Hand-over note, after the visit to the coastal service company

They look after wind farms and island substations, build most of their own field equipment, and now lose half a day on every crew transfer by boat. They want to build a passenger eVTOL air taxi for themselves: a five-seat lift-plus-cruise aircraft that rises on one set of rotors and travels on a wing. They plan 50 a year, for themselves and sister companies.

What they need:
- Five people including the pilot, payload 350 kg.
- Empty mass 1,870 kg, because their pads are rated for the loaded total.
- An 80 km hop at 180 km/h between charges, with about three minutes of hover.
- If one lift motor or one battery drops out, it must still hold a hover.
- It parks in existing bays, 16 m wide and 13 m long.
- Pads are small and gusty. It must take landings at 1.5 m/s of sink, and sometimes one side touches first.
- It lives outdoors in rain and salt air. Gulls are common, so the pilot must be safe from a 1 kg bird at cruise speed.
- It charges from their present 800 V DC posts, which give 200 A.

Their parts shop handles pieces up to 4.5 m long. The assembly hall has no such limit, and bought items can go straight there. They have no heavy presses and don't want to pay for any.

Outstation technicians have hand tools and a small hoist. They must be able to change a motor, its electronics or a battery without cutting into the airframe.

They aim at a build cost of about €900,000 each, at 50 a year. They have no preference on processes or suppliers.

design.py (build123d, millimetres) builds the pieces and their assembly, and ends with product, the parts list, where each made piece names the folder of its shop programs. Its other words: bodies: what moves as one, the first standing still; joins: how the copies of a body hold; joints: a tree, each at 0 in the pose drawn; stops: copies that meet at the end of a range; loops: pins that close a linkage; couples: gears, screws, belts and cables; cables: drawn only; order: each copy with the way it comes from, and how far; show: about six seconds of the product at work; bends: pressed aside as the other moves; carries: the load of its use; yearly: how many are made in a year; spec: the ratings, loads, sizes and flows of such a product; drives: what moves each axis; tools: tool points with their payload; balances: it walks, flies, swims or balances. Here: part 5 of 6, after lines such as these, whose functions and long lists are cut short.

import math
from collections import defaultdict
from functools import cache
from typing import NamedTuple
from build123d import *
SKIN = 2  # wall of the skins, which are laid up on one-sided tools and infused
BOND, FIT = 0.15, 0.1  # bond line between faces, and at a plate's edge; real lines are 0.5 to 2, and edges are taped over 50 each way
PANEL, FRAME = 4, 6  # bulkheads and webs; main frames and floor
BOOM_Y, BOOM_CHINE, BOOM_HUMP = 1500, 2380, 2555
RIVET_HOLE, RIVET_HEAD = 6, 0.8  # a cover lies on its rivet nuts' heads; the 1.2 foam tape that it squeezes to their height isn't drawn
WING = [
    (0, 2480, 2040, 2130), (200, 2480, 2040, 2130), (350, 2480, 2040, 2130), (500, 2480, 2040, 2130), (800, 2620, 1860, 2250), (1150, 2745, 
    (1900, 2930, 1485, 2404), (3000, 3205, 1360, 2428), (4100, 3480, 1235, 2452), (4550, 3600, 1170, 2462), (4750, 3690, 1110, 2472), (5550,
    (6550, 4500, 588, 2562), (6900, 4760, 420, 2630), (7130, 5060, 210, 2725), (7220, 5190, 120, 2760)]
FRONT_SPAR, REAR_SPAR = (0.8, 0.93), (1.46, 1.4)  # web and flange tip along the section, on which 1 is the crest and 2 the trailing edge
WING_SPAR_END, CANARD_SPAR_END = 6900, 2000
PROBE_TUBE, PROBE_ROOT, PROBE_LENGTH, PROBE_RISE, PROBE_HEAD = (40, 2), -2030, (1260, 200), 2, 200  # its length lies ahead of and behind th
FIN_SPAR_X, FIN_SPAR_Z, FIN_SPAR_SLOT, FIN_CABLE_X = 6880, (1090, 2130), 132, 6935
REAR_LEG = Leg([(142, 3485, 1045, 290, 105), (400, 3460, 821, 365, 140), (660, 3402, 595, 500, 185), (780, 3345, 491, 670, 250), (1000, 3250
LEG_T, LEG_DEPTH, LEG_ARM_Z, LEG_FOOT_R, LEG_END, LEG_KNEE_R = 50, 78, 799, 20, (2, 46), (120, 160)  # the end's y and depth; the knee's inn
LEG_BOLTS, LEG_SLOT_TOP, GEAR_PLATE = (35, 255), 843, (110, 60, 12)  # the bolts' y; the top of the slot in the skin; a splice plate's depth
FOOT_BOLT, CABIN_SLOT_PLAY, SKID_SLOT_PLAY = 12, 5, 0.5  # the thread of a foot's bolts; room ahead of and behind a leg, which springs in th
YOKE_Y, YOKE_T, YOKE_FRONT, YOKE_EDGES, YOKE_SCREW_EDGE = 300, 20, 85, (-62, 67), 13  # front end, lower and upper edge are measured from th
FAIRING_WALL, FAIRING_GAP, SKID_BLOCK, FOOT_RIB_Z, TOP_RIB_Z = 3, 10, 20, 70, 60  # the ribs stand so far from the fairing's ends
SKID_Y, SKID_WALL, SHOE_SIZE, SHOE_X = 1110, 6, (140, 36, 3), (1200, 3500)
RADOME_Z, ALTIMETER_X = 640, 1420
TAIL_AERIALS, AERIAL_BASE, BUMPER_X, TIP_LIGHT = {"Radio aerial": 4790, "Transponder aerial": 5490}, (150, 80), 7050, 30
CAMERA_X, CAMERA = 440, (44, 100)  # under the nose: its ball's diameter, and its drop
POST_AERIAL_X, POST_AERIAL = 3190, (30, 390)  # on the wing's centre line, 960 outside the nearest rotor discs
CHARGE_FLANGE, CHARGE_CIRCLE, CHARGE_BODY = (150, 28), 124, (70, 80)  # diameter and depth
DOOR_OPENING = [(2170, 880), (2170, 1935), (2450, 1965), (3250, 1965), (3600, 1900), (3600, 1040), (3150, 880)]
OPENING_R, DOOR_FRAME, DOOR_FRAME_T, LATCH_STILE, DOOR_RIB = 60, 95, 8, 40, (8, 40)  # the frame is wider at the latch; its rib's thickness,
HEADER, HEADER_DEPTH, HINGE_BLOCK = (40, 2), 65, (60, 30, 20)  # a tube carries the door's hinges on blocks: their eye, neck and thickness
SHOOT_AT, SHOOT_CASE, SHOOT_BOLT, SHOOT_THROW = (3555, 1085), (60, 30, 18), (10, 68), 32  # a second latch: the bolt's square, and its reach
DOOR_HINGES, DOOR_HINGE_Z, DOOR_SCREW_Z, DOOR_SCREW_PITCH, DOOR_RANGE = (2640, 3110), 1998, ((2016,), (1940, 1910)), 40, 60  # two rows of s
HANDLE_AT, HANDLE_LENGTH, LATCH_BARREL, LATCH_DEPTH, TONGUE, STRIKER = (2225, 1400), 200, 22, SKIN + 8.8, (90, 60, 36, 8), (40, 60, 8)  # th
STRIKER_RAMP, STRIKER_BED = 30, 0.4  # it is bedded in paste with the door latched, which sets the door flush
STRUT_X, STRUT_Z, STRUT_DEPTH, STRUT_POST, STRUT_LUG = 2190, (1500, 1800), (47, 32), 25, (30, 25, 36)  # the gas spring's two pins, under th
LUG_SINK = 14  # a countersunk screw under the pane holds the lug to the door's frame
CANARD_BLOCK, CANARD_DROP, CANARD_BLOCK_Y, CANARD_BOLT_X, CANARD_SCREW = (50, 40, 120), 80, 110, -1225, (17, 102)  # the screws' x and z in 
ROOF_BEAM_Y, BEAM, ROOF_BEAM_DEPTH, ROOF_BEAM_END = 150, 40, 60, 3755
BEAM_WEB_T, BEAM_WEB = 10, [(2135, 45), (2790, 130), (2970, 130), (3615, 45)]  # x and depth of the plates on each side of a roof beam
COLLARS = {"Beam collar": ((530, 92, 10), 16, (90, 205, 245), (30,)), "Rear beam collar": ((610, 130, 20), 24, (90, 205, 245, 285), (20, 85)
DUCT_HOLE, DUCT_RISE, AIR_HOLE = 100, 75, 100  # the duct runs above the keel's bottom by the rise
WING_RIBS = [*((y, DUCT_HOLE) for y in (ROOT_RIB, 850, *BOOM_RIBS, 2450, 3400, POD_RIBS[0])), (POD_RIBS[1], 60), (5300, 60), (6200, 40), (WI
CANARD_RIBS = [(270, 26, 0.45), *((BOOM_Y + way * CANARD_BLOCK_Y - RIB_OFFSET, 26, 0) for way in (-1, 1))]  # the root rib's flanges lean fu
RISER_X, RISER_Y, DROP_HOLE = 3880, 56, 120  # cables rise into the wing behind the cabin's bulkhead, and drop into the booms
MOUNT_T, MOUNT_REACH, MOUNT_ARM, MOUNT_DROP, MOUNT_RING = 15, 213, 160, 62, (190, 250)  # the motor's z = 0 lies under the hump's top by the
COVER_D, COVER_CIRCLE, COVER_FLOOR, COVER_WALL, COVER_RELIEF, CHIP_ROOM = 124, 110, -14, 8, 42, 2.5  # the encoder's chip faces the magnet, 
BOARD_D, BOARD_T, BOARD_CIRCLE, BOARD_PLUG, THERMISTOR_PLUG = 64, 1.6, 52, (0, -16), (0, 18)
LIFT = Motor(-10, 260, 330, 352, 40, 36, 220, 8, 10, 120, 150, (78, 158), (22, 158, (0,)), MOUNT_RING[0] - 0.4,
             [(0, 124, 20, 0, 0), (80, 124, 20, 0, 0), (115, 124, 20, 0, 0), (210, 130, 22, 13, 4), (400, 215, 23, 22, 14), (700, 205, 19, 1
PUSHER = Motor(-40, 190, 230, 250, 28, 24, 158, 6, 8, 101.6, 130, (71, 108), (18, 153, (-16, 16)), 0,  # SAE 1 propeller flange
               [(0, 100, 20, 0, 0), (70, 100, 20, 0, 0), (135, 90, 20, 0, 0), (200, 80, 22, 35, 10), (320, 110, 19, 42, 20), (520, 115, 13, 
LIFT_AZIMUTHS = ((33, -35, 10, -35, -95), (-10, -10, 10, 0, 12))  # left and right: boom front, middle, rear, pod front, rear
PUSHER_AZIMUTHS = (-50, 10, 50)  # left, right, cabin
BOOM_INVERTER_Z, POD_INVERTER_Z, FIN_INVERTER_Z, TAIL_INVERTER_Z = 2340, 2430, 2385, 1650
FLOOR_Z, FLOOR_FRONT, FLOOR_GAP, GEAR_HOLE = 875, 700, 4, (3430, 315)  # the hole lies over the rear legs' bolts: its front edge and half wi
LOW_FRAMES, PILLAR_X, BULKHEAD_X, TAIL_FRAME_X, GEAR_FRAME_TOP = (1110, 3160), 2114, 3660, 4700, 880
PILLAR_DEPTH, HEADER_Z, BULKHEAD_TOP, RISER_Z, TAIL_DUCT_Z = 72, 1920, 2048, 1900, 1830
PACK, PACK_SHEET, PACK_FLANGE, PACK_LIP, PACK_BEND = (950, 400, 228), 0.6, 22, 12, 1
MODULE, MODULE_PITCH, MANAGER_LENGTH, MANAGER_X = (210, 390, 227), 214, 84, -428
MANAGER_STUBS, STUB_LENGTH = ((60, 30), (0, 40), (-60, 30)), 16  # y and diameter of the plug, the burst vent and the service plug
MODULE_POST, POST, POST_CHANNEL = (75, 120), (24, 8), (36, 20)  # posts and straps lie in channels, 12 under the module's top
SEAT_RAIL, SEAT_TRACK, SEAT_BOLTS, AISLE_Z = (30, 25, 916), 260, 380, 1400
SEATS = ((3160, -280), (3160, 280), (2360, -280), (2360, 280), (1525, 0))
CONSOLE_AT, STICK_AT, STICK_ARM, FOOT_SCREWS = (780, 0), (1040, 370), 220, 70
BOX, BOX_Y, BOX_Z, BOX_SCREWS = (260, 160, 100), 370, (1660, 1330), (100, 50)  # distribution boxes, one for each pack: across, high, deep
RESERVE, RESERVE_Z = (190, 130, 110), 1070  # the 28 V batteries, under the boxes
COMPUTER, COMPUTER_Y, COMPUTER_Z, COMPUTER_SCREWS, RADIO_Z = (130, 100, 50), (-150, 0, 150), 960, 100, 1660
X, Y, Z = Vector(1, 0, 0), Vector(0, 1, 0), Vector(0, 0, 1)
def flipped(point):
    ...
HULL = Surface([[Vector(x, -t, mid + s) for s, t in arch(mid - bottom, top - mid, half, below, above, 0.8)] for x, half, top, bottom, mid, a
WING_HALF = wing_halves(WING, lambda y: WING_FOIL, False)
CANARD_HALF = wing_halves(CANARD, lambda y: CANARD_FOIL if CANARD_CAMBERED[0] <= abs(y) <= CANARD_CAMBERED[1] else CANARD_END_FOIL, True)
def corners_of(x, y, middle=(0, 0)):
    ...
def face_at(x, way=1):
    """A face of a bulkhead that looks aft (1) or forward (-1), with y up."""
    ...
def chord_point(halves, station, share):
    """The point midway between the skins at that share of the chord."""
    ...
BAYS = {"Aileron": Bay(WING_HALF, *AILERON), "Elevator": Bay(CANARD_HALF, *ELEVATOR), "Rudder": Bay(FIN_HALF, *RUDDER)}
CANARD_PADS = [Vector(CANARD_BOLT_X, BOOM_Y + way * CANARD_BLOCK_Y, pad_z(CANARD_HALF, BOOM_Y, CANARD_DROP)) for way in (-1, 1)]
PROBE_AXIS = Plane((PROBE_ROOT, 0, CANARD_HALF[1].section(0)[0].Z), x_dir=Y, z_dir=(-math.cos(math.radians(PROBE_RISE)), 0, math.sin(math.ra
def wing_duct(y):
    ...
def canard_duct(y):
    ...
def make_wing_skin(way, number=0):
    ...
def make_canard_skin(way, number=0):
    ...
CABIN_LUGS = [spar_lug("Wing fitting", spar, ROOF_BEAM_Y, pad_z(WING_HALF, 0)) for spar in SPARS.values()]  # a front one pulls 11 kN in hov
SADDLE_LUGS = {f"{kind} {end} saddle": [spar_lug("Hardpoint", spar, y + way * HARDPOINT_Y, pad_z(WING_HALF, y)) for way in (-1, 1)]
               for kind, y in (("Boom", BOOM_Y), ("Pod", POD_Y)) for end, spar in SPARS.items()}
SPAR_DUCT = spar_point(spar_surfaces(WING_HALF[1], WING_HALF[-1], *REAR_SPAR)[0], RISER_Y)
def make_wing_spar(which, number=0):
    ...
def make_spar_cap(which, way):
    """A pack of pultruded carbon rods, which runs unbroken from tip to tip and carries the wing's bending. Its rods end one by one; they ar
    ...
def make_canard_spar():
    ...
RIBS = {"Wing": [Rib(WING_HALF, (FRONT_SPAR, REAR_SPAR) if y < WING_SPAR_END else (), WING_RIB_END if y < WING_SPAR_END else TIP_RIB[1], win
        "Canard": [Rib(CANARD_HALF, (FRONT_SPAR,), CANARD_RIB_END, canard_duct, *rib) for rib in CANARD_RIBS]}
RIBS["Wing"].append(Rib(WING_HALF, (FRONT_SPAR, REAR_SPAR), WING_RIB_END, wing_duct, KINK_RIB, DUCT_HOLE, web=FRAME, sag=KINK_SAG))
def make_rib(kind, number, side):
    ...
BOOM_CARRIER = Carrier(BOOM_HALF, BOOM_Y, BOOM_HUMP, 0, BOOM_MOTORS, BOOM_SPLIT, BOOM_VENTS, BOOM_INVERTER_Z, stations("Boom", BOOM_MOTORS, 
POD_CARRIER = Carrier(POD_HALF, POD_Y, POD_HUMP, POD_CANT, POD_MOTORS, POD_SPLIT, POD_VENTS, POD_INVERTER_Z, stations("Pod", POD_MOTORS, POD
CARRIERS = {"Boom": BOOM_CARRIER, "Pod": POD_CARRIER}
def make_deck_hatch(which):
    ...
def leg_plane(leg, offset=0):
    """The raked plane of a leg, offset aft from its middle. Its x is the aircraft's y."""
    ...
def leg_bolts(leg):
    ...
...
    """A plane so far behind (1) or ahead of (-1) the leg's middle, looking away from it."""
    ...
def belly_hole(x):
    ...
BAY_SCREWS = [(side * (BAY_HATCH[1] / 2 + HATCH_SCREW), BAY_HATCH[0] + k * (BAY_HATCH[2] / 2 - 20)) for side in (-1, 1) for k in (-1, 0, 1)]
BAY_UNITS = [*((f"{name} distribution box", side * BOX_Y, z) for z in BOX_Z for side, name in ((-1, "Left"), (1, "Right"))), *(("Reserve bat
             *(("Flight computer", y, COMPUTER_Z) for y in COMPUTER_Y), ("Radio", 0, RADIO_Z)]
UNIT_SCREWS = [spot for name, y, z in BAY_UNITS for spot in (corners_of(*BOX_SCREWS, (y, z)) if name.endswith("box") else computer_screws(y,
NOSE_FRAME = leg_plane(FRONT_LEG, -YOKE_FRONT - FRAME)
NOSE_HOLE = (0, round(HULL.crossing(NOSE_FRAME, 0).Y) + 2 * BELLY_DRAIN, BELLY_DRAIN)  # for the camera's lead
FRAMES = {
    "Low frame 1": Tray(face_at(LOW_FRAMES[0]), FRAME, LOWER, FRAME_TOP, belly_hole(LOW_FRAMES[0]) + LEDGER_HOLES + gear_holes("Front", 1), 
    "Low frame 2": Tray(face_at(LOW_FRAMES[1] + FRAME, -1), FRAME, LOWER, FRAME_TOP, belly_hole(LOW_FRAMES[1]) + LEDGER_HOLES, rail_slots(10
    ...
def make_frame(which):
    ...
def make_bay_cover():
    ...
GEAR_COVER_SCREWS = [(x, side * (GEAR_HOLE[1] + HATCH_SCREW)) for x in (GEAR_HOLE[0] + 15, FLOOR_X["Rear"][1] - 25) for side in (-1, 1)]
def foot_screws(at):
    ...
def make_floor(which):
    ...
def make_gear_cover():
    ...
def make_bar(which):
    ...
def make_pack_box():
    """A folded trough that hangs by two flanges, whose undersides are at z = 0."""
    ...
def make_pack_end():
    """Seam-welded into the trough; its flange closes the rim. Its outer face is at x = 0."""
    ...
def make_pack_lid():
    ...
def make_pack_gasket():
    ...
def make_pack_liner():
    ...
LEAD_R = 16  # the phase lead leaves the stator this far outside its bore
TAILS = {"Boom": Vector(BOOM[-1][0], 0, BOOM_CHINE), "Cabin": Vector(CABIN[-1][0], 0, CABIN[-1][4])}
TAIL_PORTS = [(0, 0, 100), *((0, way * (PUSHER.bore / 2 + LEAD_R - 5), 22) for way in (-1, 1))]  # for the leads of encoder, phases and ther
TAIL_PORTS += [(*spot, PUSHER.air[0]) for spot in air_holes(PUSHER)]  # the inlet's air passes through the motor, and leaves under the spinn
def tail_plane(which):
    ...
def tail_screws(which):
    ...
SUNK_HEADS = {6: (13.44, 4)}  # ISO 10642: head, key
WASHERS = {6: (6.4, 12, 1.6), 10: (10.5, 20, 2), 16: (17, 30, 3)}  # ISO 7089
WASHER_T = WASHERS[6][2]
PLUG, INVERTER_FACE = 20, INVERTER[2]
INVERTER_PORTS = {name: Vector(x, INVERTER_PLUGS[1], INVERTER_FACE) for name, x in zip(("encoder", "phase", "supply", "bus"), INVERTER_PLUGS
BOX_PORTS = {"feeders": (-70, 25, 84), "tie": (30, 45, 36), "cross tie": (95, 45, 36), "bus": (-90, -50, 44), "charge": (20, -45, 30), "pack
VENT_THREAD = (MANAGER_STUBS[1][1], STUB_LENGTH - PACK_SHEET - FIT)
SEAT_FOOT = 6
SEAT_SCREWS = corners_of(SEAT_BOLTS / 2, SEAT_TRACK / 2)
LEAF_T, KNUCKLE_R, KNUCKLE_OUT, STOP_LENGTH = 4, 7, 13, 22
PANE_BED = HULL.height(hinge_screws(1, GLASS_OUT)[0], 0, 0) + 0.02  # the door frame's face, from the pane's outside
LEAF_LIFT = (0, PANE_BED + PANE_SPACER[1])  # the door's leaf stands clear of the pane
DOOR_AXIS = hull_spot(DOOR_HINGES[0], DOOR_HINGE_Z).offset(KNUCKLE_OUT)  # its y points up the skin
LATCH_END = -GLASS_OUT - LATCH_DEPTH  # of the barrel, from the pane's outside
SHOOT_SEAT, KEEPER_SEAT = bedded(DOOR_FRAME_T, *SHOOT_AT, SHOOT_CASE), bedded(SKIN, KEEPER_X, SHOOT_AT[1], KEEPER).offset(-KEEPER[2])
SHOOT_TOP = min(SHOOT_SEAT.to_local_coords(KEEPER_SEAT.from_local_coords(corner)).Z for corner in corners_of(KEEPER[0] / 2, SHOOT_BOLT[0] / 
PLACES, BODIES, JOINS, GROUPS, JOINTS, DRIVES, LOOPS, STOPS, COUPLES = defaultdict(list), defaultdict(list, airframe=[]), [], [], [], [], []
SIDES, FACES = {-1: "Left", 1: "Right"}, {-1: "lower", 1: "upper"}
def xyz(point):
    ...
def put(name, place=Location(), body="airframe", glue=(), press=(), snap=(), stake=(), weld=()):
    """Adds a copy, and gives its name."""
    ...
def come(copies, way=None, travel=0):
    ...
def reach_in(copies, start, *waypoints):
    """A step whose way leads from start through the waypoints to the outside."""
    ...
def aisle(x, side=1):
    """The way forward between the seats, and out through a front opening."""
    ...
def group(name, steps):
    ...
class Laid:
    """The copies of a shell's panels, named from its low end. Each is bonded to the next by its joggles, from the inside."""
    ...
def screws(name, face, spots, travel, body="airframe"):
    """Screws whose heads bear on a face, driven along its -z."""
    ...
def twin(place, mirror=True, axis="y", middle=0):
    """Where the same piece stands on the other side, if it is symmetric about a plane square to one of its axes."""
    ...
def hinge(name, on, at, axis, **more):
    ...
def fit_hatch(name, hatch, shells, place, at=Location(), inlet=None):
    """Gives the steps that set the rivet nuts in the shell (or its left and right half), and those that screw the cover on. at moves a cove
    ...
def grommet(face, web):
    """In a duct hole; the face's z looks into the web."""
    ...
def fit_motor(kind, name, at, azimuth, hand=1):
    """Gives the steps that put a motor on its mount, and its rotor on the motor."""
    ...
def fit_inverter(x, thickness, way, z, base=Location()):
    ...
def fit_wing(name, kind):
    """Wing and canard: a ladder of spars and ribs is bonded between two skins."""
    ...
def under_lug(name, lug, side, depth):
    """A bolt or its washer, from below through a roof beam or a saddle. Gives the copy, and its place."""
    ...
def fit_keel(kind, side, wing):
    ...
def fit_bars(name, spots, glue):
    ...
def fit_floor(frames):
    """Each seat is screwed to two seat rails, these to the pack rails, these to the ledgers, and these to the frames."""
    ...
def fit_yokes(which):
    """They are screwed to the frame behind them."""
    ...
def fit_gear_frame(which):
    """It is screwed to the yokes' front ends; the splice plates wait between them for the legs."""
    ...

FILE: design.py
def fit_cabin_frames(halves):
    """Frames, rails, packs, floors and seats are built up in a jig, before the shell closes round them. Seats, floors and packs come out again through the doors."""
    frames = {name: put(name, tray.plane, glue=[half.at(tray.plane.origin.X) for half in halves]) for name, tray in FRAMES.items()}
    low, (bulkhead, tail) = (list(frames.values())[k : k + 2] for k in (0, 4))
    pillar = put("Pillar frame", face_at(PILLAR_X), glue=[half.at(PILLAR_X) for half in halves])
    aft, fore = face_at(BULKHEAD_X + FRAME, 1), face_at(BULKHEAD_X, -1)
    bay = group("rear bulkhead", [come(bulkhead), *fit_yokes("Rear"), *fit_gear_frame("Rear"), come([put(name, aft.location * Pos(y, z)) for name, y, z in BAY_UNITS], X, 20),
                                  screws("Screw M6x16", fore, UNIT_SCREWS, 25), come([put("Long rivet nut", fore.location * Pos(*spot), stake=[bulkhead]) for spot in BAY_SCREWS], -X, 20),
                                  come(put("Bay cover", fore.offset(RIVET_HEAD)), -X, 20), screws("Button screw M4x20", fore.offset(RIVET_HEAD + PANEL), BAY_SCREWS, 25)])
    steps = [come([*low, pillar]), *fit_floor([*low, pillar]), come(bay, X, 320), come(group("tail frame", [come(tail), *fit_inverter(TAIL_FRAME_X, FRAME, -1, TAIL_INVERTER_Z)]), X, 60)]
    steps += [grommet(face_at(PILLAR_X).location * Pos(belly_hole(PILLAR_X)[0][:2]), pillar)]
    steps += [grommet(tray.plane.location * Pos(x, y), frames[name]) for name, tray in FRAMES.items() for x, y, d in tray.holes if d == DUCT_HOLE]
    steps += [beams := fit_bars("Roof beam", ROOF_BEAMS, [pillar, bulkhead])]
    for collar, face, screw in zip(COLLARS, (face_at(PILLAR_X, -1), aft), ("Screw M10x16", "Screw M10x25")):
        steps += [come(put(collar, face, glue=beams["put"]), face.z_dir, 100), screws(screw, face.offset(-FRAME).location * Rot(0, 180, 0), COLLAR_SPOTS[collar], 30)]
    steps += [come(put("Beam web", Plane((0, y + way * ((BEAM + BEAM_WEB_T) / 2 + FIT) + BEAM_WEB_T / 2, top - 1), x_dir=X, z_dir=-Y), glue=[f"Roof beam-{k}"]), Y * way, 20)
              for k, (y, top) in enumerate(ROOF_BEAMS, 1) for way in (-1, 1)]
    for side in SIDES:
        header = put("Door header", twin(Plane((HEADER_X[0], HEADER_AT.Y, HEADER_AT.Z), z_dir=X), side > 0), glue=[pillar, bulkhead])
        eyes = [Plane((spot.origin.X - HINGE_BLOCK[2] / 2, HEADER_AT.Y, HEADER_AT.Z), x_dir=(0, spot.z_dir.Y, spot.z_dir.Z), z_dir=X) for spot in hinge_screws(0, 0)]
        steps += [come([put("Hinge block", twin(eye, side > 0), glue=[header]) for eye in eyes], Y * side, 100), come(header, -X, HEADER_X[1] - HEADER_X[0])]
    striker = HULL.inset(SKIN).tangent(Vector(PILLAR_X + FRAME + BOND + STRIKER[0] / 2, 0, HANDLE_AT[1])).offset(-STRIKER[2] - STRIKER_BED)
    posts = [(side * STRUT_ENDS[0].Y, STRUT_ENDS[0].Z) for side in SIDES]
    steps += [come([put("Striker", twin(striker, side > 0), glue=[pillar, half.at(PILLAR_X)]) for side, half in zip(SIDES, halves)], X, 20),
              come([put("Strut post", Pos(PILLAR_X + FRAME, y, z + STRUT_POST / 2)) for y, z in posts], X, 20), screws("Screw M8x20", face_at(PILLAR_X, -1), posts, 25)]
    rail_top = FLOOR_Z + SEAT_RAIL[1]
    for x, y in SEATS:
        steps += [come(put("Seat", Pos(x, y, rail_top)), -X, x), screws("Screw M8x25", Pos(x, y, rail_top + SEAT_FOOT), SEAT_SCREWS, 30)]
    for name, at in (("Console", CONSOLE_AT), ("Side stick", STICK_AT)):
        steps += [come(put(name, Pos(*at, FLOOR_Z)), Z, 30), screws("Screw M6x16", Pos(*at, FLOOR_Z - FRAME) * Rot(180, 0, 0), foot_screws((0, 0)), 25)]
    return group("cabin frames", steps + fit_gear_frame("Front"))


def fit_gear(side, half):
    """The legs' bolts and nuts go in through the side's openings, before these are glazed."""
    mirror, base, steps = side < 0, Pos(0, side * SKID_Y), []
    skids = [put(f"{SIDES[side]} skid {which} half", base) for which in ("inner", "outer")]
    JOINS.append([*skids, "glue"])
    for which, leg in LEGS.items():
        fore, aft = leg_plane(leg, -LEG_T / 2), leg_plane(leg, LEG_T / 2)
        at = lambda plane, spots: [(side * spot.X * plane.x_dir.Y, spot.Y) for spot in spots]
        frame = fairing_frame(leg)

        def from_inside(name, face, clear, back):
            start = face.from_local_coords((0, leg_bolts(leg)[0].Y))
            free = start + face.z_dir * clear
            high = [free + face.y_dir * 35, *(free - face.z_dir * back + face.y_dir * rise for rise in (35, 360) if back)] + [free + face.y_dir * 360] * (not back)
            high += [Vector(600, side * 100, 1090), Vector(850, side * 100, 1090)] if leg.rake else [Vector(leg.x + 60, 0, 1200)]
            return reach_in(screws(name, face, at(face, leg_bolts(leg)), 0)["put"], start, free, *high, high[-1] + Y * (side * 900))

        spring, up = put(f"{which} leg", twin(fore, mirror, "z", LEG_T / 2)), twin(frame, mirror).z_dir
        stub, fairing = put(f"{SIDES[side]} {which.lower()} stub", twin(frame, mirror), glue=[half.at(leg.x)]), put(f"{SIDES[side]} {which.lower()} fairing", twin(frame, mirror))
        ribs = [put(f"{which} {end} rib", twin(frame.offset(run), mirror, "z", FRAME / 2), glue=[fairing, spring]) for end, run in fairing_ribs(leg).items()]
        steps += [come(spring, Y * side, 700), from_inside("Screw M16x100", beside_leg(leg, 1, LEG_T / 2 + GEAR_PLATE[2]), 102, 0),
                  from_inside("Nut M16", beside_leg(leg, -1, LEG_T / 2 + GEAR_PLATE[2]), 27, 26), come(stub, -up, 1250),
                  come(group(f"{SIDES[side]} {which} fairing".lower(), [come(fairing), *(come(rib, up, 900) for rib in ribs)]), -up, 1250),
                  come(put(f"{which} skid block", base * fore.offset(-SKID_BLOCK).location * (Rot(0, 180, 0) * Pos(0, 0, -SKID_BLOCK) if mirror else Location()), glue=skids), -fore.z_dir, 30),
                  screws(f"Screw M{FOOT_BOLT}x{LEG_T + SKID_BLOCK}", aft, at(aft, foot_bolts(leg)), 75)]
    return steps + [come(skids[0], Y * -side, 150), come(skids[1], Y * side, 150), come([put("Skid shoe", base * Pos(x, 0), glue=skids) for x in SHOE_X], -Z, 10)]


def fit_door(side):
    """A gull-wing door on two hinges and a gas spring, with a seal and a turning latch."""
    name, mirror = f"{SIDES[side].lower()} door", side > 0
    frame = put(f"{SIDES[side]} door frame", body=name)
    pane = put(f"{SIDES[side]} door pane", twin(PANES["Door pane"].frame, mirror), name, glue=[frame])
    latch = twin(hull_spot(*HANDLE_AT, GLASS_OUT), mirror)
    barrel, handle = put("Latch barrel", latch, name, glue=[frame]), put("Latch handle", latch, f"{name} handle")
    tongue = Plane(latch.offset(LATCH_END - 0.1 - TONGUE[3]).location * Rot(180, 0, 0))
    hinges = [[put(leaf, twin(Pos(x - DOOR_HINGES[0], 0) * DOOR_AXIS.location, mirror, "x"), body) for leaf, body in (("Door hinge fork", "airframe"), ("Door hinge leaf", name))] for x in DOOR_HINGES]

    def from_inside(copy, face, z=HANDLE_AT[1]):
        """Through the front opening, before this is glazed."""
        free = face.origin + face.z_dir * 25
        return reach_in(copy, face.origin, free, *(Vector(x, side * y, z) for x, y, z in ((free.X, 400, z), (1900, 400, z), (1800, 400, 1500), (1800, 900, 1500))))

    def bolted():
        for spot in hinge_screws(1, GLASS_OUT):
            inside = twin(spot.offset(HULL.inset(DOOR_FRAME_T).height(spot, 0, 0) - 0.05).location * Rot(180, 0, 0), mirror)
            yield screws("Button screw M5x25", twin(spot.offset(LEAF_LIFT[1] + LEAF_T), mirror), [(0, 0)], 30, name)
            yield come(put("Nut M5", inside, name), inside.z_dir, 15)

    out = Y * side
    foot, head = (flipped(pin) if mirror else pin for pin in STRUT_ENDS)
    strut, lug = Plane(foot, x_dir=X, z_dir=head - foot), twin(LUG_PLANE, mirror)
    spring = [put("Gas spring tube", strut, f"{name} tube"), put("Gas spring rod", strut, f"{name} rod")]
    pins = [(Plane(at - way * (PIN_GRIP / 2), z_dir=way), body) for at, way, body in ((foot, X, "airframe"), (head, -X, name))]
    spacers = [twin(spot.offset(PANE_BED), mirror) for spot in hinge_screws(1, GLASS_OUT)]
    seat, sunk = twin(SHOOT_SEAT, mirror), twin(Plane(LUG_SCREW.at, z_dir=-LUG_SCREW.along).offset((SUNK_HEADS[6][0] - LUG_SINK) / 2), mirror)
    shoot = [put("Shoot bolt case", seat, name, glue=[frame]), put("Shoot bolt", seat, f"{name} bolt")]
    door = group(name, [come(frame), come(put(f"{SIDES[side]} door rib", body=name, glue=[frame]), -out, 300), come(put(f"{SIDES[side]} door seal", body=name, glue=[frame]), out, 100),
                        come(put("Strut lug", lug, name, glue=[frame]), lug.z_dir, 20), screws("Countersunk screw M6x20", sunk, [(0, 0)], 25, name),
                        come(pane, out, 250), come([barrel, handle], latch.z_dir, 40),
                        come([put("Pane spacer", spot, name) for spot in spacers], spacers[0].z_dir, 20), *[come(pair, twin(DOOR_AXIS, mirror).z_dir, 30) for pair in hinges], *bolted()])
    hinge(name, "airframe", twin(DOOR_AXIS, mirror).origin, X * side, range=[0, DOOR_RANGE], holds_by=spring, after={f"{name} handle": 90})
    hinge(f"{name} tube", "airframe", foot, X)
    JOINTS.append({"name": f"{name} rod", "type": "slide", "on": f"{name} tube", "moves": f"{name} rod", "at": xyz(head), "axis": xyz(strut.z_dir)})
    LOOPS.append({"between": [f"{name} rod", name], "at": xyz(head), "axis": xyz(X)})
    hinge(f"{name} handle", name, latch.origin, latch.z_dir * -side, range=[0, 90], holds_by=[barrel, handle])
    JOINTS.append({"name": f"{name} bolt", "type": "slide", "on": name, "moves": f"{name} bolt", "at": xyz(seat.from_local_coords((20, 0, SHOOT_TOP - SHOOT_BOLT[0] / 2))), "axis": xyz(-seat.x_dir)})
    STOPS.append({"joint": name, "at": DOOR_RANGE, "between": hinges[0]})
    lock = [put(piece, place, f"{name} handle") for piece, place in (("Latch tongue", tongue.location * Rot(180, 0, 0)), ("Washer M6", tongue), ("Screw M6x12", tongue.offset(WASHER_T)))]
    COUPLES.append({"follows": f"{name} bolt", "drive": f"{name} handle", "ratio": SHOOT_THROW / 90, "cable": True})
    return [come(door, out, 400), *(screws("Button screw M5x25", twin(spot.offset(LEAF_T), mirror), [(0, 0)], 30) for spot in hinge_screws(0, 0)), *(from_inside(copy, tongue) for copy in lock),
            reach_in(shoot, seat.origin, Vector(seat.origin.X, 0, seat.origin.Z), *aisle(seat.origin.X, side)),
            from_inside(spring, Plane((foot + head) / 2, z_dir=-out), (foot + head).Z / 2), *(from_inside(put("Shoulder screw", seat, body), seat, seat.origin.Z) for seat, body in pins)]


POST_AERIAL_SEAT = WING_HALF[1].tangent(X * POST_AERIAL_X).offset(0.03)
MODULE_X = [MANAGER_X + (MANAGER_LENGTH - MODULE[0]) / 2 + MODULE_PITCH * k for k in range(1, 5)]
ROTORS = [(f"{SIDES[side]} {kind} {place} rotor".lower(), Pos(0, side * carrier.y) * carrier.motor(x, side), azimuth, side * (-1) ** k)
          for side, azimuths in zip(SIDES, LIFT_AZIMUTHS) for k, ((kind, carrier, place, x), azimuth) in enumerate(zip(
              [(kind, carrier, *motor) for kind, carrier in CARRIERS.items() for motor in zip(("front", "middle", "rear") if kind == "Boom" else ("front", "rear"), carrier.motors)], azimuths))]
PUSHERS = [(f"{name} pusher", Plane(at - X * PUSHER.foot, x_dir=Y, z_dir=X).location, azimuth)
           for name, at, azimuth in zip(("left", "right", "cabin"), (TAILS["Boom"] - Y * BOOM_Y, TAILS["Boom"] + Y * BOOM_Y, TAILS["Cabin"]), PUSHER_AZIMUTHS)]


def fit_cabin():
    """Gives the steps before the wing goes on, and those that close the cabin after it."""
    halves = {side: Laid([f"{name} cabin half", f"{name} rear cabin half"], CABIN_PANELS, Y * -side) for side, name in SIDES.items()}
    both = list(halves.values())
    both[0].bond(both[1])
    front, rear = ([half.copies[number] for half in both] for number in (0, 1))
    fittings = {side: come([put(name, twin(seat, side > 0), glue=[half.at(seat.origin.X)]) for name, seat in (("Keeper", KEEPER_SEAT), (f"{SIDES[side]} motor inlet", MOTOR_INLET))], Y * -side, 700) for side, half in halves.items()}
    steps = [*both[0].steps, fittings[-1], come(put("Charge inlet", CHARGE_SEAT), Y, 500), *(screws("Button screw M5x16", spot, [(0, 0)], 20) for spot in CHARGE_SCREWS),
             come(fit_cabin_frames(both), Y, 1500), come(put("Cabin pusher mount", tail_plane("Cabin"), glue=rear), Y, 300), come(group("right side", [*both[1].steps, fittings[1]]), Y, 800)]
    steps += [screws("Button screw M5x16", seat, [(0, 0)], 20) for seat in tail_screws("Cabin")]
    steps += fit_gear(-1, both[0]) + fit_gear(1, both[1]) + [come([put("Vent pipe", Pos(at + Vector(MANAGER_X, 0, -PACK[2]))) for at in PACKS], -Z, 170)]
    floor = Pos(0, 0, FLOOR_Z + RIVET_HEAD)
    steps += [come(put("Gear cover", floor)) | {"path": [[-10, 0, 10], [0, 0, 177], [-58, 0, 0], [0, -1150, 0]]}]
    for head in (floor.position + Vector(*spot, PANEL) for spot in GEAR_COVER_SCREWS):
        free = Vector(REAR_LEG.x, 0, head.Z + 60)
        steps += [reach_in(put("Button screw M4x20", Pos(head)), head, head + Z * 60, free, *aisle(free.X))]
    steps += fit_door(-1) + fit_door(1)
    steps += [come(put(name, spot, glue=[half.at(x) for half in both]), spot.z_dir, 30) for name, x in (("Landing camera", CAMERA_X), ("Radar altimeter", ALTIMETER_X), *TAIL_AERIALS.items()) for spot in [belly_spot(x)]] + [come(put("Radome", glue=front), -Z, 200)]
    for name, shells, inlet in (("Cone hatch", rear[1:], "Cone air inlet"), ("Belly hatch", front, None), ("Radome hatch", ["Radome-1"], None)):
        steps += sum(fit_hatch(name, CABIN_HATCHES[name], shells, lambda at: twin(at, bool(inlet)), inlet=inlet), [])
    closing = [come(put(f"{SIDES[side]} {which.lower()}", twin(PANES[which].frame, side > 0), glue=[copy]), Y * side, 300) for side, half in halves.items() for which, copy in zip(("Front pane", "Rear pane"), half.all)]
    return steps, closing + [come(put("Windscreen", PANES["Windscreen"].frame, glue=front), PANES["Windscreen"].frame.z_dir, 300)]


def fit_aircraft():
    steps, glazing = fit_cabin()
    skins, wing = fit_wing("Wing", "Aileron")
    tip = Plane(chord_point(WING_HALF, WING[-1][0], 0.5) + Y * FIT, x_dir=X, z_dir=Y)
    wing += [come(put(name, twin(tip, side < 0), glue=[f"{SIDES[side]} wing rib {len(WING_RIBS)}-1"]), Y * side, 20) for side, name in ((-1, "Red tip light"), (1, "Green tip light"))]
    wing += [come(put("Post aerial", POST_AERIAL_SEAT, glue=[skins[1].main]), POST_AERIAL_SEAT.z_dir, 20)]
    steps += [{"put": [group("wing", wing)], "path": [[150, 0, 30], [0, 0, 400]]}]
    bolts = (("Washer M16", ROOF_BEAM_DEPTH), ("Screw M16x90", ROOF_BEAM_DEPTH + WASHERS[16][2]))
    for bolt, head in (under_lug(name, lug, side, depth) for lug in CABIN_LUGS for side in SIDES for name, depth in bolts):  # down the aisle, or through a rear opening
        way = aisle(head.X) if head.X < BULKHEAD_X else [Vector(RISER_X, y, AISLE_Z) for y in (head.Y, 900)]
        steps += [reach_in(bolt, head, head - Z * 170, Vector(head.X, head.Y, AISLE_Z), *way)]
    steps += glazing
    keels = {(kind, side): fit_keel(kind, side, skins) for kind in CARRIERS for side in SIDES}
    steps += [come(keel, -Z, 500) for keel, *_ in keels.values()] + [come([under_lug("Screw M16x70", lug, side, BEAM)[0] for lugs in SADDLE_LUGS.values() for lug in lugs for side in SIDES], -Z, 300)]
    skins, canard = fit_wing("Canard", "Elevator")
    tube = put("Probe tube", PROBE_AXIS.offset(-PROBE_LENGTH[1]), glue=[skins[0].main, "Canard spar-1"])
    canard += [come(tube, PROBE_AXIS.z_dir, 250), come(put("Air data probe", PROBE_AXIS.offset(PROBE_LENGTH[0]), glue=[tube]), PROBE_AXIS.z_dir, 50)]
    pads = [(pad, side) for pad in CANARD_PADS for side in SIDES]
    steps += [come(group("canard", canard), Z, 350), come([put("Screw M16x150", twin(Pos(pad + Z * CANARD_BLOCK[2]), side < 0)) for pad, side in pads], Z, 360),
              come([put("Bolt cap", twin(CANARD_HALF[1].tangent(pad).offset(0.03), side < 0), snap=[skins[1].main]) for pad, side in pads], Z, 20)]
    steps += [step for *_, closing in keels.values() for step in closing]
    for name, at, azimuth, hand in ROTORS:
        steps += fit_motor("Lift", name, at, azimuth, hand)
    for name, at, azimuth in PUSHERS:
        steps += fit_motor("Pusher", name, at, azimuth)
    return GROUPS + steps


ORDER = fit_aircraft()


# ================================================================ cables
MAIN, STRAP = (24, "orange rubber"), (10, "orange rubber")
POWER, SIGNAL, THIN, PAIR = (16, "orange rubber"), (7, "grey rubber"), (5, "black rubber"), (3, "black rubber")
LANES = [Vector(a, b, a - b) * 17 for a, b in ((0, 0), (-1, -1), (1, 0), (0, 1), (1, 1), (-1, 0), (0, -1))]  # side by side along any axis
PACK_LANES = [Vector(0, y, z) for y, z in corners_of(12.5, 12.5)]  # under the floor, with the thin leads in the gaps round them
KEEL_LANES = [Vector(0, *spot) for k in (-9, 0, 9) for spot in ((k, 31), (31, k), (-31, k), (k, -31))]
TIP_RUN = (700, 500, 330, 200, 110, 50, 0)  # the tip light's cable follows the upturned tip
SIGNAL_LANES = [lane + Vector(-8.5, -8.5, way * 8.5) for way in (-1, 1) for lane in LANES]


def cable(kind, points, side=1, bodies=("airframe",) * 3):
    """A cable along a polyline whose corners are bent to four diameters. bodies carry its start, its run and its end."""
    points = [Vector(p) if side > 0 else flipped(Vector(p)) for p in points]
    ways = [(b - a).normalized() for a, b in zip(points, points[1:])]
    through = [(points[0], ways[0])]
    for a, b, c, before, after in zip(points, points[1:], points[2:], ways, ways[1:]):
        room = min((b - a).length * (0.98 if a == points[0] else 0.49), (c - b).length * (0.98 if c == points[-1] else 0.49))
        reach = min(max(4 * kind[0] * math.tan(math.radians(before.get_angle(after)) / 2), 15), room)
        through += [(b - before * reach, before), (b + after * reach, after)]
    carried = zip([bodies[0], *[bodies[1]] * (len(through) - 1), bodies[2]], through + [(points[-1], ways[-1])])
    return {"d": kind[0], "finish": kind[1], "through": [[body, xyz(at), xyz(way)] for body, (at, way) in carried]}


# The boxes as seen from one side: on that side (1) or across (-1), and upper (0) or lower (1).
UPPER, LOWER_BOX, UPPER_ACROSS, LOWER_ACROSS = BOXES = (1, 0), (1, 1), (-1, 0), (-1, 1)
PACK_BOXES = UPPER_ACROSS, UPPER, LOWER_ACROSS, LOWER_BOX  # each pack's own box, as seen from the right
# For each inverter, from the nose: its boxes, and their feeders' lanes.
BOOM_FEEDS, POD_FEEDS = ({UPPER: 2}, {UPPER: 3, LOWER_BOX: 5}, {LOWER_BOX: 4}, {LOWER_BOX: 6}), ({LOWER_ACROSS: 0}, {UPPER_ACROSS: 1})

def box_lead(box, name, lane=Vector(), out=110):
    """A plug of a distribution box, and the point behind it where its cable turns."""
    (side, level), (x, z, _) = box, BOX_PORTS[name]
    return [Vector(BULKHEAD_X + FRAME + BOX[2] + PLUG + aft, side * (BOX_Y + x) + lane.Y, BOX_Z[level] + z + lane.Z) for aft in (0, out + lane.X)]


def unit_lead(y, z, pin, size=COMPUTER):
    """The same, toward one of the sixteen places in the plug of a computer, the radio or a 28 V battery."""
    return [Vector(BULKHEAD_X + FRAME + size[2] + PLUG + aft, y + 10 * (pin % 4) - 15, z + 10 * (pin // 4) - 15) for aft in (100 + 4 * pin, 0)]


def computer_lead(k, pin):
    return unit_lead(COMPUTER_Y[k], COMPUTER_Z, pin)


def riser(lane):
    """From the bay behind the bulkhead up into the wing, and forward through its rear spar."""
    return [point + lane for point in (Vector(RISER_X, RISER_Y, RISER_Z), Vector(RISER_X, RISER_Y, SPAR_DUCT.Z), Vector(wing_duct(RISER_Y).X, RISER_Y, SPAR_DUCT.Z))]


def trunk(box, end, lane):
    """From a distribution box into the right wing, and out through its ribs."""
    return [*box_lead(box, "feeders", lane, 110 + 90 * (box[0] < 0)), *riser(lane), *(wing_duct(y) + lane for y in sorted(rib.y for rib in RIBS["Wing"]) if y < end)]


def ducts(carrier, start, end, lane):
    """Through the bulkheads of a right-hand boom or pod that stand between two places."""
    stations = [station.x + PANEL / 2 for station in carrier.stations] + [FIN_SPAR_X] * (carrier is BOOM_CARRIER)
    return [carrier.duct(x) + Y * carrier.y + lane for x in sorted(stations, reverse=end < start) if min(start, end) < x < max(start, end)]


def feeder(box, carrier, x, lane):
    drop = wing_duct(carrier.y)
    return [*trunk(box, carrier.y, lane), drop + lane, carrier.duct(drop.X) + Y * carrier.y + lane, *ducts(carrier, drop.X, x, lane)]


def inverter_port(name, x, way, z):
    return face_at(x, way).from_local_coords(INVERTER_PORTS[name] + Vector(0, z, PLUG))


def carrier_cables(carrier, feeds, spare, side):
    placed = lambda point: Vector(point.X, carrier.y + side * point.Y, point.Z)  # the units are the same on both sides, not mirrored
    motors = [Plane(carrier.motor(x, side)) for x in carrier.motors] + [Plane(TAILS["Boom"] - X * PUSHER.foot, x_dir=Y, z_dir=X)]
    for station, motor, feed in zip(carrier.inverters(), motors, feeds):
        way = station.inverter

        def drop(name):
            port = placed(inverter_port(name, station.x + station.web * (way > 0), way, carrier.inverter_height(station)))
            return [port, port + X * (way * 80), Vector(port.X + way * 80, port.Y, carrier.duct(port.X + way * 80).Z)]

        for box, lane in feed.items():
            for kind, name, offset in ((POWER, "supply", LANES[lane]), (SIGNAL, "bus", SIGNAL_LANES[lane])):
                beside = Y * (kind[0] * (box[1] - 0.5) * (len(feed) > 1))
                yield cable(kind, feeder(box, carrier, drop(name)[1].X, offset) + [point + beside for point in drop(name)[::-1]], side)
        for kind, name, offset, end in zip((POWER, THIN), ("phase", "encoder"), (LANES[spare], SIGNAL_LANES[spare]), motor_leads(motor, way)):
            end, run = placed(end), drop(name)
            last = end - X * 150 if motor is motors[-1] else Vector(end.X, end.Y, carrier.duct(end.X).Z + 25)
            yield cable(kind, [*run, *ducts(carrier, run[-1].X, last.X, offset), last, end], side)
        yield cable(PAIR, map(placed, thermistor_lead(motor, way)), side)


def motor_leads(frame, way=1):
    """Where the phase lead and the encoder's lead end."""
    lift = frame.z_dir != X
    phase = Vector(way, 1).normalized() * (LIFT.bore / 2 + LEAD_R) + Z * (LIFT.foot + 6) if lift else Vector(*TAIL_PORTS[1][:2], PUSHER.foot + 6)
    return [frame.from_local_coords(at) for at in (phase, Vector(BOARD_PLUG[0], -BOARD_PLUG[1], COVER_FLOOR - BOARD_T - 4))]


def thermistor_lead(frame, way=1):
    """From the encoder board, under the mount, to the winding."""
    lift, plug = frame.z_dir != X, Vector(THERMISTOR_PLUG[0], -THERMISTOR_PLUG[1])
    winding, foot = (Vector(way, -1).normalized() * (LIFT.bore / 2 + LEAD_R), LIFT.foot) if lift else (Vector(TAIL_PORTS[2][:2]), PUSHER.foot)
    under = Z * (foot - MOUNT_T - 25)
    return [frame.from_local_coords(at) for at in (plug + Z * (COVER_FLOOR - BOARD_T - 4), plug + under, winding + under, winding + Z * (foot + 6))]


def wing_cables(side):
    yield from carrier_cables(BOOM_CARRIER, BOOM_FEEDS, 0, side)
    yield from carrier_cables(POD_CARRIER, POD_FEEDS, 5, side)
    aileron, elevator, rudder = BAYS.values()
    yield cable(SIGNAL, [*trunk(LOWER_BOX, aileron.socket().Y, Vector(8.5, 8.5, 8.5)), aileron.socket(120), aileron.socket()], side)
    yield cable(THIN, [*trunk(UPPER, WING_SPAR_END, Vector(8.5, 8.5, -8.5)), *(wing_duct(WING[-1][0] - short) for short in TIP_RUN)], side)
    entry = canard_duct(BOOM_Y)
    canard = lambda lane, shift: [*feeder(UPPER, BOOM_CARRIER, entry.X, lane), *(point + shift for point in (BOOM_CARRIER.duct(entry.X) + Y * BOOM_Y, entry, canard_duct(CANARD_RIBS[1][0]), canard_duct(1250)))]
    yield cable(SIGNAL, [*canard(SIGNAL_LANES[9], X * 4), elevator.socket(60), elevator.socket()], side)
    if side < 0:
        probe = [chord_point(CANARD_HALF, y, 0.33) for y in (1000, 560)] + [canard_duct(y) for y in (350, CANARD_RIBS[0][0], 190)] + [PROBE_AXIS.from_local_coords((0, 0, z)) for z in (-PROBE_LENGTH[1] - 100, PROBE_LENGTH[0] - 40)]
        yield cable(THIN, canard(SIGNAL_LANES[10], X * -4) + probe, side)
    down, socket = BOOM_CARRIER.duct(FIN_CABLE_X) + Y * BOOM_Y, rudder.socket() + Y * BOOM_Y
    yield cable(SIGNAL, [*feeder(LOWER_BOX, BOOM_CARRIER, FIN_CABLE_X, SIGNAL_LANES[7]), down, Vector(down.X, BOOM_Y, rudder.socket(50).Z), socket], side)


def keelway(x, lane, end=BULKHEAD_X + 130):
    """Aft under the floor, through the frames' grommets."""
    frames = sorted((*LOW_FRAMES, PILLAR_X, REAR_LEG.x - YOKE_FRONT - FRAME, BULKHEAD_X))
    return [*(belly_duct(frame + FRAME / 2) + lane for frame in frames if x < frame < end), belly_duct(end) + Z * 15 * (end > BULKHEAD_X) + lane]


def pack_plug(at):
    return at + Vector(MANAGER_X, MANAGER_STUBS[0][0], -PACK[2] - VENT_THREAD[1])


def power_cables():
    for at, box in zip(PACKS, PACK_BOXES):
        plug = pack_plug(at)
        lead = box_lead(box, "pack", out=220 - 70 * box[1])
        yield cable(MAIN, [plug, plug - Z * 55, *keelway(plug.X, PACK_LANES[2 * (box[0] > 0) + box[1]]), Vector(lead[1].X, box[0] * 240, 1000), *lead[::-1]])
        posts = [MANAGER_X, *(x + way * MODULE_POST[0] for x in MODULE_X for way in (-1, 1))]
        top, half = at + Z * (MODULE[2] - PACK[2] - POST_CHANNEL[1] + 6.5), POST[0] / 2
        for a, b, y in [(a, b, way * MODULE_POST[1]) for a, b in zip(posts[::2], posts[1::2]) for way in (-1, 1)]:
            yield cable(STRAP, [top + Vector(a + half, y), top + Vector(b - half, y)])
        yield cable(STRAP, [top + Vector(posts[-1], way * (MODULE_POST[1] - half)) for way in (-1, 1)])
    for box, spot in zip(BOXES, corners_of(10, 10)):
        yield cable(POWER, [*(CHARGE_SEAT.from_local_coords((*spot, -CHARGE_BODY[1] - out)) for out in (0, 90)), *box_lead(box, "charge", out=260)[::-1]])
    for name, out, *pair in (("tie", 130, UPPER, LOWER_BOX), ("tie", 130, UPPER_ACROSS, LOWER_ACROSS), ("cross tie", 300, UPPER, UPPER_ACROSS), ("cross tie", 300, LOWER_BOX, LOWER_ACROSS)):
        yield cable(MAIN, box_lead(pair[0], name, out=out) + box_lead(pair[1], name, out=out)[::-1])
    port = lambda name: inverter_port(name, TAIL_FRAME_X, -1, TAIL_INVERTER_Z)
    for kind, name, lane in ((POWER, "supply", LANES[6]), (SIGNAL, "bus", SIGNAL_LANES[6])):
        yield cable(kind, [*box_lead(UPPER, "feeders", lane, 350), port(name) - X * 180, port(name)])
    for kind, name, end in zip((POWER, THIN), ("phase", "encoder"), motor_leads(Plane(PUSHERS[2][1]))):
        turn = port(name) - X * 80
        yield cable(kind, [port(name), turn, *(Vector(x, port(name).Y / 4, TAIL_DUCT_Z) for x in (turn.X, TAIL_FRAME_X + 100)), end - X * 150, end])
    yield cable(PAIR, thermistor_lead(Plane(PUSHERS[2][1])))


def avionics_cables():
    below = lambda at, lane, end=BULKHEAD_X + 130: [Vector(*at, FLOOR_Z), Vector(*at, 680), Vector(LOW_FRAMES[0] - 60, 0, belly_duct(LOW_FRAMES[0]).Z) + lane, *keelway(at[0], lane, end)]
    for k in range(3):
        for pin, box in enumerate(BOXES):
            yield cable(SIGNAL, box_lead(box, "bus", Vector(8 * k, 10 * k - 10, 5), 60) + computer_lead(k, 12 + pin))
        for pin, (x, y) in enumerate((CONSOLE_AT, STICK_AT)):
            yield cable(SIGNAL, below((x + 8 * k - 8, y), KEEL_LANES[4 * k + pin]) + computer_lead(k, pin))
    for box in BOXES:
        yield cable(SIGNAL, box_lead(box, "bus", Vector(0, 0, -8), 150) + unit_lead(box[0] * BOX_Y, RESERVE_Z, 5 + box[1], RESERVE))
    for at, box, (x, y), lane in zip(PACKS, PACK_BOXES, corners_of(4, 7, CONSOLE_AT), (2, 3, 6, 7)):
        plug, bus = (pack_plug(at) + way * 12 for way in (X, -X))
        yield cable(THIN, below((x, y), KEEL_LANES[lane], plug.X + 150) + [plug + Vector(60, 0, -35), plug - Z * 35, plug])
        lead = box_lead(box, "bus", Vector(0, -10, -8), 190 - 20 * box[1])
        yield cable(SIGNAL, [bus, bus - Z * 35, *keelway(bus.X, KEEL_LANES[lane]), Vector(lead[1].X, box[0] * 200, 1000), *lead[::-1]])
    stub = lambda x: [belly_spot(x).from_local_coords((0, 0, -depth)) for depth in (10, 60)]
    yield cable(THIN, stub(ALTIMETER_X) + keelway(ALTIMETER_X, KEEL_LANES[11]) + computer_lead(1, 2))
    nose = [NOSE_FRAME.from_local_coords((*NOSE_HOLE[:2], z)) for z in (-15, 30)]
    yield cable(THIN, [belly_spot(CAMERA_X).offset(-depth).origin for depth in (10, 38)] + nose + keelway(CAMERA_X, KEEL_LANES[10]) + computer_lead(1, 3))
    for pin, x in enumerate(TAIL_AERIALS.values()):
        yield cable(THIN, stub(x) + [belly_duct(x) + SIGNAL_LANES[pin] for x in (TAIL_FRAME_X + 40, TAIL_FRAME_X - 60)] + unit_lead(0, RADIO_Z, pin))
    mast = lambda y, lane: [*(POST_AERIAL_SEAT.from_local_coords((0, y, -depth)) for depth in (10, 90)), *riser(lane)[::-1]]
    yield cable(THIN, mast(0, SIGNAL_LANES[11]) + unit_lead(0, RADIO_Z, 14))
    for side, k in zip(SIDES, (0, 2)):
        yield cable(THIN, mast(4, SIGNAL_LANES[12]) + computer_lead(2, 8), side)
        yield cable(SIGNAL, unit_lead(0, RADIO_Z, 4 + k)[::-1] + computer_lead(k, 9))


def door_cable(side):
    """A push-pull cable from the latch's tongue, round the bottom of the door's frame, to the shoot bolt. Its end runs straight for the bolt's whole throw."""
    name, latch = f"{SIDES[side].lower()} door", hull_spot(*HANDLE_AT, GLASS_OUT)
    front, *_, bottom = shrunk(DOOR_OPENING, 50)
    run = [hull_spot(x, z).offset(-DOOR_FRAME_T - 12).origin for x, z in ((front[0] + 25, 1250), (front[0] + 25, 1080), (front[0] + 25, front[1]), bottom)]
    start, end = latch.from_local_coords((SHOOT_THROW, 0, LATCH_END - TONGUE[3])), SHOOT_SEAT.from_local_coords((4 - SHOOT_CASE[0] / 2 + SHOOT_THROW, 0, -SHOOT_CASE[2] - 2.5))
    return cable(PAIR, [start, *run, end - SHOOT_SEAT.x_dir * (SHOOT_THROW + 20), end], -side, (f"{name} handle", name, f"{name} bolt"))


# ================================================================ the aircraft
if __name__ == "__main__":
    assembly = Compound(children=[
        *[place * make_cabin_half(-1) for place in PLACES["Left cabin half"]],  # Left cabin half
        *[place * make_cabin_half(-1, 1) for place in PLACES["Left rear cabin half"]],  # Left rear cabin half
        *[place * make_cabin_half(1) for place in PLACES["Right cabin half"]],  # Right cabin half
        *[place * make_cabin_half(1, 1) for place in PLACES["Right rear cabin half"]],  # Right rear cabin half
        *[place * make_door_frame(-1) for place in PLACES["Left door frame"]],  # Left door frame
        *[place * make_door_rib(-1) for place in PLACES["Left door rib"]],  # Left door rib
        *[place * make_pane("Front pane", -1) for place in PLACES["Left front pane"]],  # Left front pane
        *[place * make_pane("Door pane", -1) for place in PLACES["Left door pane"]],  # Left door pane
        *[place * make_pane("Rear pane", -1) for place in PLACES["Left rear pane"]],  # Left rear pane
        *[place * make_door_frame(1) for place in PLACES["Right door frame"]],  # Right door frame
        *[place * make_door_rib(1) for place in PLACES["Right door rib"]],  # Right door rib
        *[place * make_pane("Front pane", 1) for place in PLACES["Right front pane"]],  # Right front pane
        *[place * make_pane("Door pane", 1) for place in PLACES["Right door pane"]],  # Right door pane
        *[place * make_pane("Rear pane", 1) for place in PLACES["Right rear pane"]],  # Right rear pane
        *[place * make_pane("Windscreen") for place in PLACES["Windscreen"]],  # Windscreen
        *[place * make_radome() for place in PLACES["Radome"]],  # Radome
        *[place * make_cabin_hatch("Radome hatch") for place in PLACES["Radome hatch"]],  # Radome hatch
        *[place * make_cabin_hatch("Belly hatch") for place in PLACES["Belly hatch"]],  # Belly hatch
        *[place * make_cabin_hatch("Cone hatch") for place in PLACES["Cone hatch"]],  # Cone hatch
        *[place * make_air_inlet("Cone") for place in PLACES["Cone air inlet"]],  # Cone air inlet
        *[place * make_air_inlet("Boom") for place in PLACES["Boom air inlet"]],  # Boom air inlet
        *[place * make_motor_inlet(-1) for place in PLACES["Left motor inlet"]],  # Left motor inlet
        *[place * make_motor_inlet(1) for place in PLACES["Right motor inlet"]],  # Right motor inlet
        *[place * make_tongue() for place in PLACES["Latch tongue"]],  # Latch tongue
        *[place * make_striker() for place in PLACES["Striker"]],  # Striker
        *[place * make_keeper() for place in PLACES["Keeper"]],  # Keeper
        *[place * make_door_header() for place in PLACES["Door header"]],  # Door header
        *[place * make_hinge_block() for place in PLACES["Hinge block"]],  # Hinge block
        *[place * make_frame("Front gear frame") for place in PLACES["Front gear frame"]],  # Front gear frame
        *[place * make_frame("Low frame 1") for place in PLACES["Low frame 1"]],  # Low frame 1
        *[place * make_frame("Low frame 2") for place in PLACES["Low frame 2"]],  # Low frame 2
        *[place * make_frame("Rear gear frame") for place in PLACES["Rear gear frame"]],  # Rear gear frame
        *[place * make_frame("Rear bulkhead") for place in PLACES["Rear bulkhead"]],  # Rear bulkhead
        *[place * make_frame("Tail frame") for place in PLACES["Tail frame"]],  # Tail frame
        *[place * make_pillar_frame() for place in PLACES["Pillar frame"]],  # Pillar frame
        *[place * make_floor("Front") for place in PLACES["Front floor"]],  # Front floor
        *[place * make_gear_plate() for place in PLACES["Gear plate"]],  # Gear plate
        *[place * make_yoke("Front") for place in PLACES["Front yoke"]],  # Front yoke
        *[place * make_leg("Front") for place in PLACES["Front leg"]],  # Front leg
        *[place * make_skid_block("Front") for place in PLACES["Front skid block"]],  # Front skid block
        *[place * make_fairing("Front", -1) for place in PLACES["Left front fairing"]],  # Left front fairing
        *[place * make_fairing("Front", -1, "stub") for place in PLACES["Left front stub"]],  # Left front stub
        *[place * make_fairing("Front", 1) for place in PLACES["Right front fairing"]],  # Right front fairing
        *[place * make_fairing("Front", 1, "stub") for place in PLACES["Right front stub"]],  # Right front stub
        *[place * make_floor("Rear") for place in PLACES["Rear floor"]],  # Rear floor
        *[place * make_gear_cover() for place in PLACES["Gear cover"]],  # Gear cover
        *[place * make_yoke("Rear") for place in PLACES["Rear yoke"]],  # Rear yoke
        *[place * make_leg("Rear") for place in PLACES["Rear leg"]],  # Rear leg
        *[place * make_skid_block("Rear") for place in PLACES["Rear skid block"]],  # Rear skid block
        *[place * make_fairing("Rear", -1) for place in PLACES["Left rear fairing"]],  # Left rear fairing
        *[place * make_fairing("Rear", -1, "stub") for place in PLACES["Left rear stub"]],  # Left rear stub
        *[place * make_fairing("Rear", 1) for place in PLACES["Right rear fairing"]],  # Right rear fairing
        *[place * make_fairing("Rear", 1, "stub") for place in PLACES["Right rear stub"]],  # Right rear stub
        *[place * make_skid_half(True, -1) for place in PLACES["Left skid inner half"]],  # Left skid inner half
        *[place * make_skid_half(False, 1) for place in PLACES["Left skid outer half"]],  # Left skid outer half
        *[place * make_skid_half(True, 1) for place in PLACES["Right skid inner half"]],  # Right skid inner half
        *[place * make_skid_half(False, -1) for place in PLACES["Right skid outer half"]],  # Right skid outer half
        *[place * make_shoe() for place in PLACES["Skid shoe"]],  # Skid shoe
        *[place * make_bar("Roof beam") for place in PLACES["Roof beam"]],  # Roof beam
        *[place * make_bar("Floor pack rail") for place in PLACES["Floor pack rail"]],  # Floor pack rail
        *[place * make_bar("Floor ledger") for place in PLACES["Floor ledger"]],  # Floor ledger
        *[place * make_bar("Pilot rail") for place in PLACES["Pilot rail"]],  # Pilot rail
        *[place * make_bar("Seat rail") for place in PLACES["Seat rail"]],  # Seat rail
        *[place * make_beam_web() for place in PLACES["Beam web"]],  # Beam web
        *[place * make_beam_collar("Beam collar") for place in PLACES["Beam collar"]],  # Beam collar
        *[place * make_beam_collar("Rear beam collar") for place in PLACES["Rear beam collar"]],  # Rear beam collar
        *[place * make_bay_cover() for place in PLACES["Bay cover"]],  # Bay cover
        *[place * make_strut_post() for place in PLACES["Strut post"]],  # Strut post
        *[place * make_strut_lug() for place in PLACES["Strut lug"]],  # Strut lug
        *[place * make_fairing_rib("Front", "foot") for place in PLACES["Front foot rib"]],  # Front foot rib
        *[place * make_fairing_rib("Front", "top") for place in PLACES["Front top rib"]],  # Front top rib
        *[place * make_fairing_rib("Rear", "foot") for place in PLACES["Rear foot rib"]],  # Rear foot rib
        *[place * make_fairing_rib("Rear", "top") for place in PLACES["Rear top rib"]],  # Rear top rib
        *[place * make_deck_hatch("Boom hatch") for place in PLACES["Boom hatch"]],  # Boom hatch
        *[place * make_deck_hatch("Tail hatch") for place in PLACES["Tail hatch"]],  # Tail hatch
        *[place * make_deck_hatch("Pod hatch") for place in PLACES["Pod hatch"]],  # Pod hatch
        *[place * make_pack_box() for place in PLACES["Pack box"]],  # Pack box
        *[place * make_pack_lid() for place in PLACES["Pack lid"]],  # Pack lid
        *[place * make_pack_end() for place in PLACES["Pack end"]],  # Pack end
        *[place * make_pack_gasket() for place in PLACES["Pack gasket"]],  # Pack gasket
        *[place * make_pack_liner() for place in PLACES["Pack liner"]],  # Pack liner
        *[place * make_wing_skin(1) for place in PLACES["Wing upper skin"]],  # Wing upper skin
        *[place * make_wing_skin(1, -1) for place in PLACES["Left wing upper skin 1"]],  # Left wing upper skin 1
        *[place * make_wing_skin(1, 1) for place in PLACES["Right wing upper skin 1"]],  # Right wing upper skin 1
        *[place * make_wing_skin(1, -2) for place in PLACES["Left wing upper skin 2"]],  # Left wing upper skin 2
        *[place * make_wing_skin(1, 2) for place in PLACES["Right wing upper skin 2"]],  # Right wing upper skin 2
        *[place * make_wing_skin(-1) for place in PLACES["Wing lower skin"]],  # Wing lower skin
        *[place * make_wing_skin(-1, -1) for place in PLACES["Left wing lower skin 1"]],  # Left wing lower skin 1
        *[place * make_wing_skin(-1, 1) for place in PLACES["Right wing lower skin 1"]],  # Right wing lower skin 1
        *[place * make_wing_skin(-1, -2) for place in PLACES["Left wing lower skin 2"]],  # Left wing lower skin 2
        *[place * make_wing_skin(-1, 2) for place in PLACES["Right wing lower skin 2"]],  # Right wing lower skin 2
        *[place * make_wing_spar(FRONT_SPAR) for place in PLACES["Front spar"]],  # Front spar
        *[place * make_wing_spar(FRONT_SPAR, -1) for place in PLACES["Left front spar 1"]],  # Left front spar 1
        *[place * make_wing_spar(FRONT_SPAR, 1) for place in PLACES["Right front spar 1"]],  # Right front spar 1
        *[place * make_wing_spar(FRONT_SPAR, -2) for place in PLACES["Left front spar 2"]],  # Left front spar 2
        *[place * make_wing_spar(FRONT_SPAR, 2) for place in PLACES["Right front spar 2"]],  # Right front spar 2
        *[place * make_spar_cap(FRONT_SPAR, 1) for place in PLACES["Front spar upper cap"]],  # Front spar upper cap
        *[place * make_spar_cap(FRONT_SPAR, -1) for place in PLACES["Front spar lower cap"]],  # Front spar lower cap
        *[place * make_wing_spar(REAR_SPAR) for place in PLACES["Rear spar"]],  # Rear spar
        *[place * make_wing_spar(REAR_SPAR, -1) for place in PLACES["Left rear spar 1"]],  # Left rear spar 1
        *[place * make_wing_spar(REAR_SPAR, 1) for place in PLACES["Right rear spar 1"]],  # Right rear spar 1
        *[place * make_wing_spar(REAR_SPAR, -2) for place in PLACES["Left rear spar 2"]],  # Left rear spar 2
        *[place * make_wing_spar(REAR_SPAR, 2) for place in PLACES["Right rear spar 2"]],  # Right rear spar 2
        *[place * make_spar_cap(REAR_SPAR, 1) for place in PLACES["Rear spar upper cap"]],  # Rear spar upper cap
        *[place * make_spar_cap(REAR_SPAR, -1) for place in PLACES["Rear spar lower cap"]],  # Rear spar lower cap
        *[place * make_rib("Wing", 1, -1) for place in PLACES["Left wing rib 1"]],  # Left wing rib 1
        *[place * make_rib("Wing", 1, 1) for place in PLACES["Right wing rib 1"]],  # Right wing rib 1
        *[place * make_rib("Wing", 2, -1) for place in PLACES["Left wing rib 2"]],  # Left wing rib 2
        *[place * make_rib("Wing", 2, 1) for place in PLACES["Right wing rib 2"]],  # Right wing rib 2
        *[place * make_rib("Wing", 3, -1) for place in PLACES["Left wing rib 3"]],  # Left wing rib 3
        *[place * make_rib("Wing", 3, 1) for place in PLACES["Right wing rib 3"]],  # Right wing rib 3
        *[place * make_rib("Wing", 4, -1) for place in PLACES["Left wing rib 4"]],  # Left wing rib 4
        *[place * make_rib("Wing", 4, 1) for place in PLACES["Right wing rib 4"]],  # Right wing rib 4
        *[place * make_rib("Wing", 5, -1) for place in PLACES["Left wing rib 5"]],  # Left wing rib 5
        *[place * make_rib("Wing", 5, 1) for place in PLACES["Right wing rib 5"]],  # Right wing rib 5
        *[place * make_rib("Wing", 6, -1) for place in PLACES["Left wing rib 6"]],  # Left wing rib 6
        *[place * make_rib("Wing", 6, 1) for place in PLACES["Right wing rib 6"]],  # Right wing rib 6
        *[place * make_rib("Wing", 7, -1) for place in PLACES["Left wing rib 7"]],  # Left wing rib 7
        *[place * make_rib("Wing", 7, 1) for place in PLACES["Right wing rib 7"]],  # Right wing rib 7
        *[place * make_rib("Wing", 8, -1) for place in PLACES["Left wing rib 8"]],  # Left wing rib 8
        *[place * make_rib("Wing", 8, 1) for place in PLACES["Right wing rib 8"]],  # Right wing rib 8
        *[place * make_rib("Wing", 9, -1) for place in PLACES["Left wing rib 9"]],  # Left wing rib 9
        *[place * make_rib("Wing", 9, 1) for place in PLACES["Right wing rib 9"]],  # Right wing rib 9
        *[place * make_rib("Wing", 10, -1) for place in PLACES["Left wing rib 10"]],  # Left wing rib 10
        *[place * make_rib("Wing", 10, 1) for place in PLACES["Right wing rib 10"]],  # Right wing rib 10
        *[place * make_rib("Wing", 11, -1) for place in PLACES["Left wing rib 11"]],  # Left wing rib 11
        *[place * make_rib("Wing", 11, 1) for place in PLACES["Right wing rib 11"]],  # Right wing rib 11
        *[place * make_rib("Wing", 12, -1) for place in PLACES["Left wing rib 12"]],  # Left wing rib 12
        *[place * make_rib("Wing", 12, 1) for place in PLACES["Right wing rib 12"]],  # Right wing rib 12
        *[place * make_canard_skin(1) for place in PLACES["Canard upper skin"]],  # Canard upper skin
        *[place * make_canard_skin(1, -1) for place in PLACES["Left canard upper skin 1"]],  # Left canard upper skin 1
        *[place * make_canard_skin(1, 1) for place in PLACES["Right canard upper skin 1"]],  # Right canard upper skin 1
        *[place * make_canard_skin(-1) for place in PLACES["Canard lower skin"]],  # Canard lower skin
        *[place * make_canard_skin(-1, -1) for place in PLACES["Left canard lower skin 1"]],  # Left canard lower skin 1
        *[place * make_canard_skin(-1, 1) for place in PLACES["Right canard lower skin 1"]],  # Right canard lower skin 1
        *[place * make_canard_spar() for place in PLACES["Canard spar"]],  # Canard spar
        *[place * make_rib("Canard", 1, -1) for place in PLACES["Left canard rib 1"]],  # Left canard rib 1
        *[place * make_rib("Canard", 1, 1) for place in PLACES["Right canard rib 1"]],  # Right canard rib 1
        *[place * make_rib("Canard", 2, -1) for place in PLACES["Left canard rib 2"]],  # Left canard rib 2
        *[place * make_rib("Canard", 2, 1) for place in PLACES["Right canard rib 2"]],  # Right canard rib 2
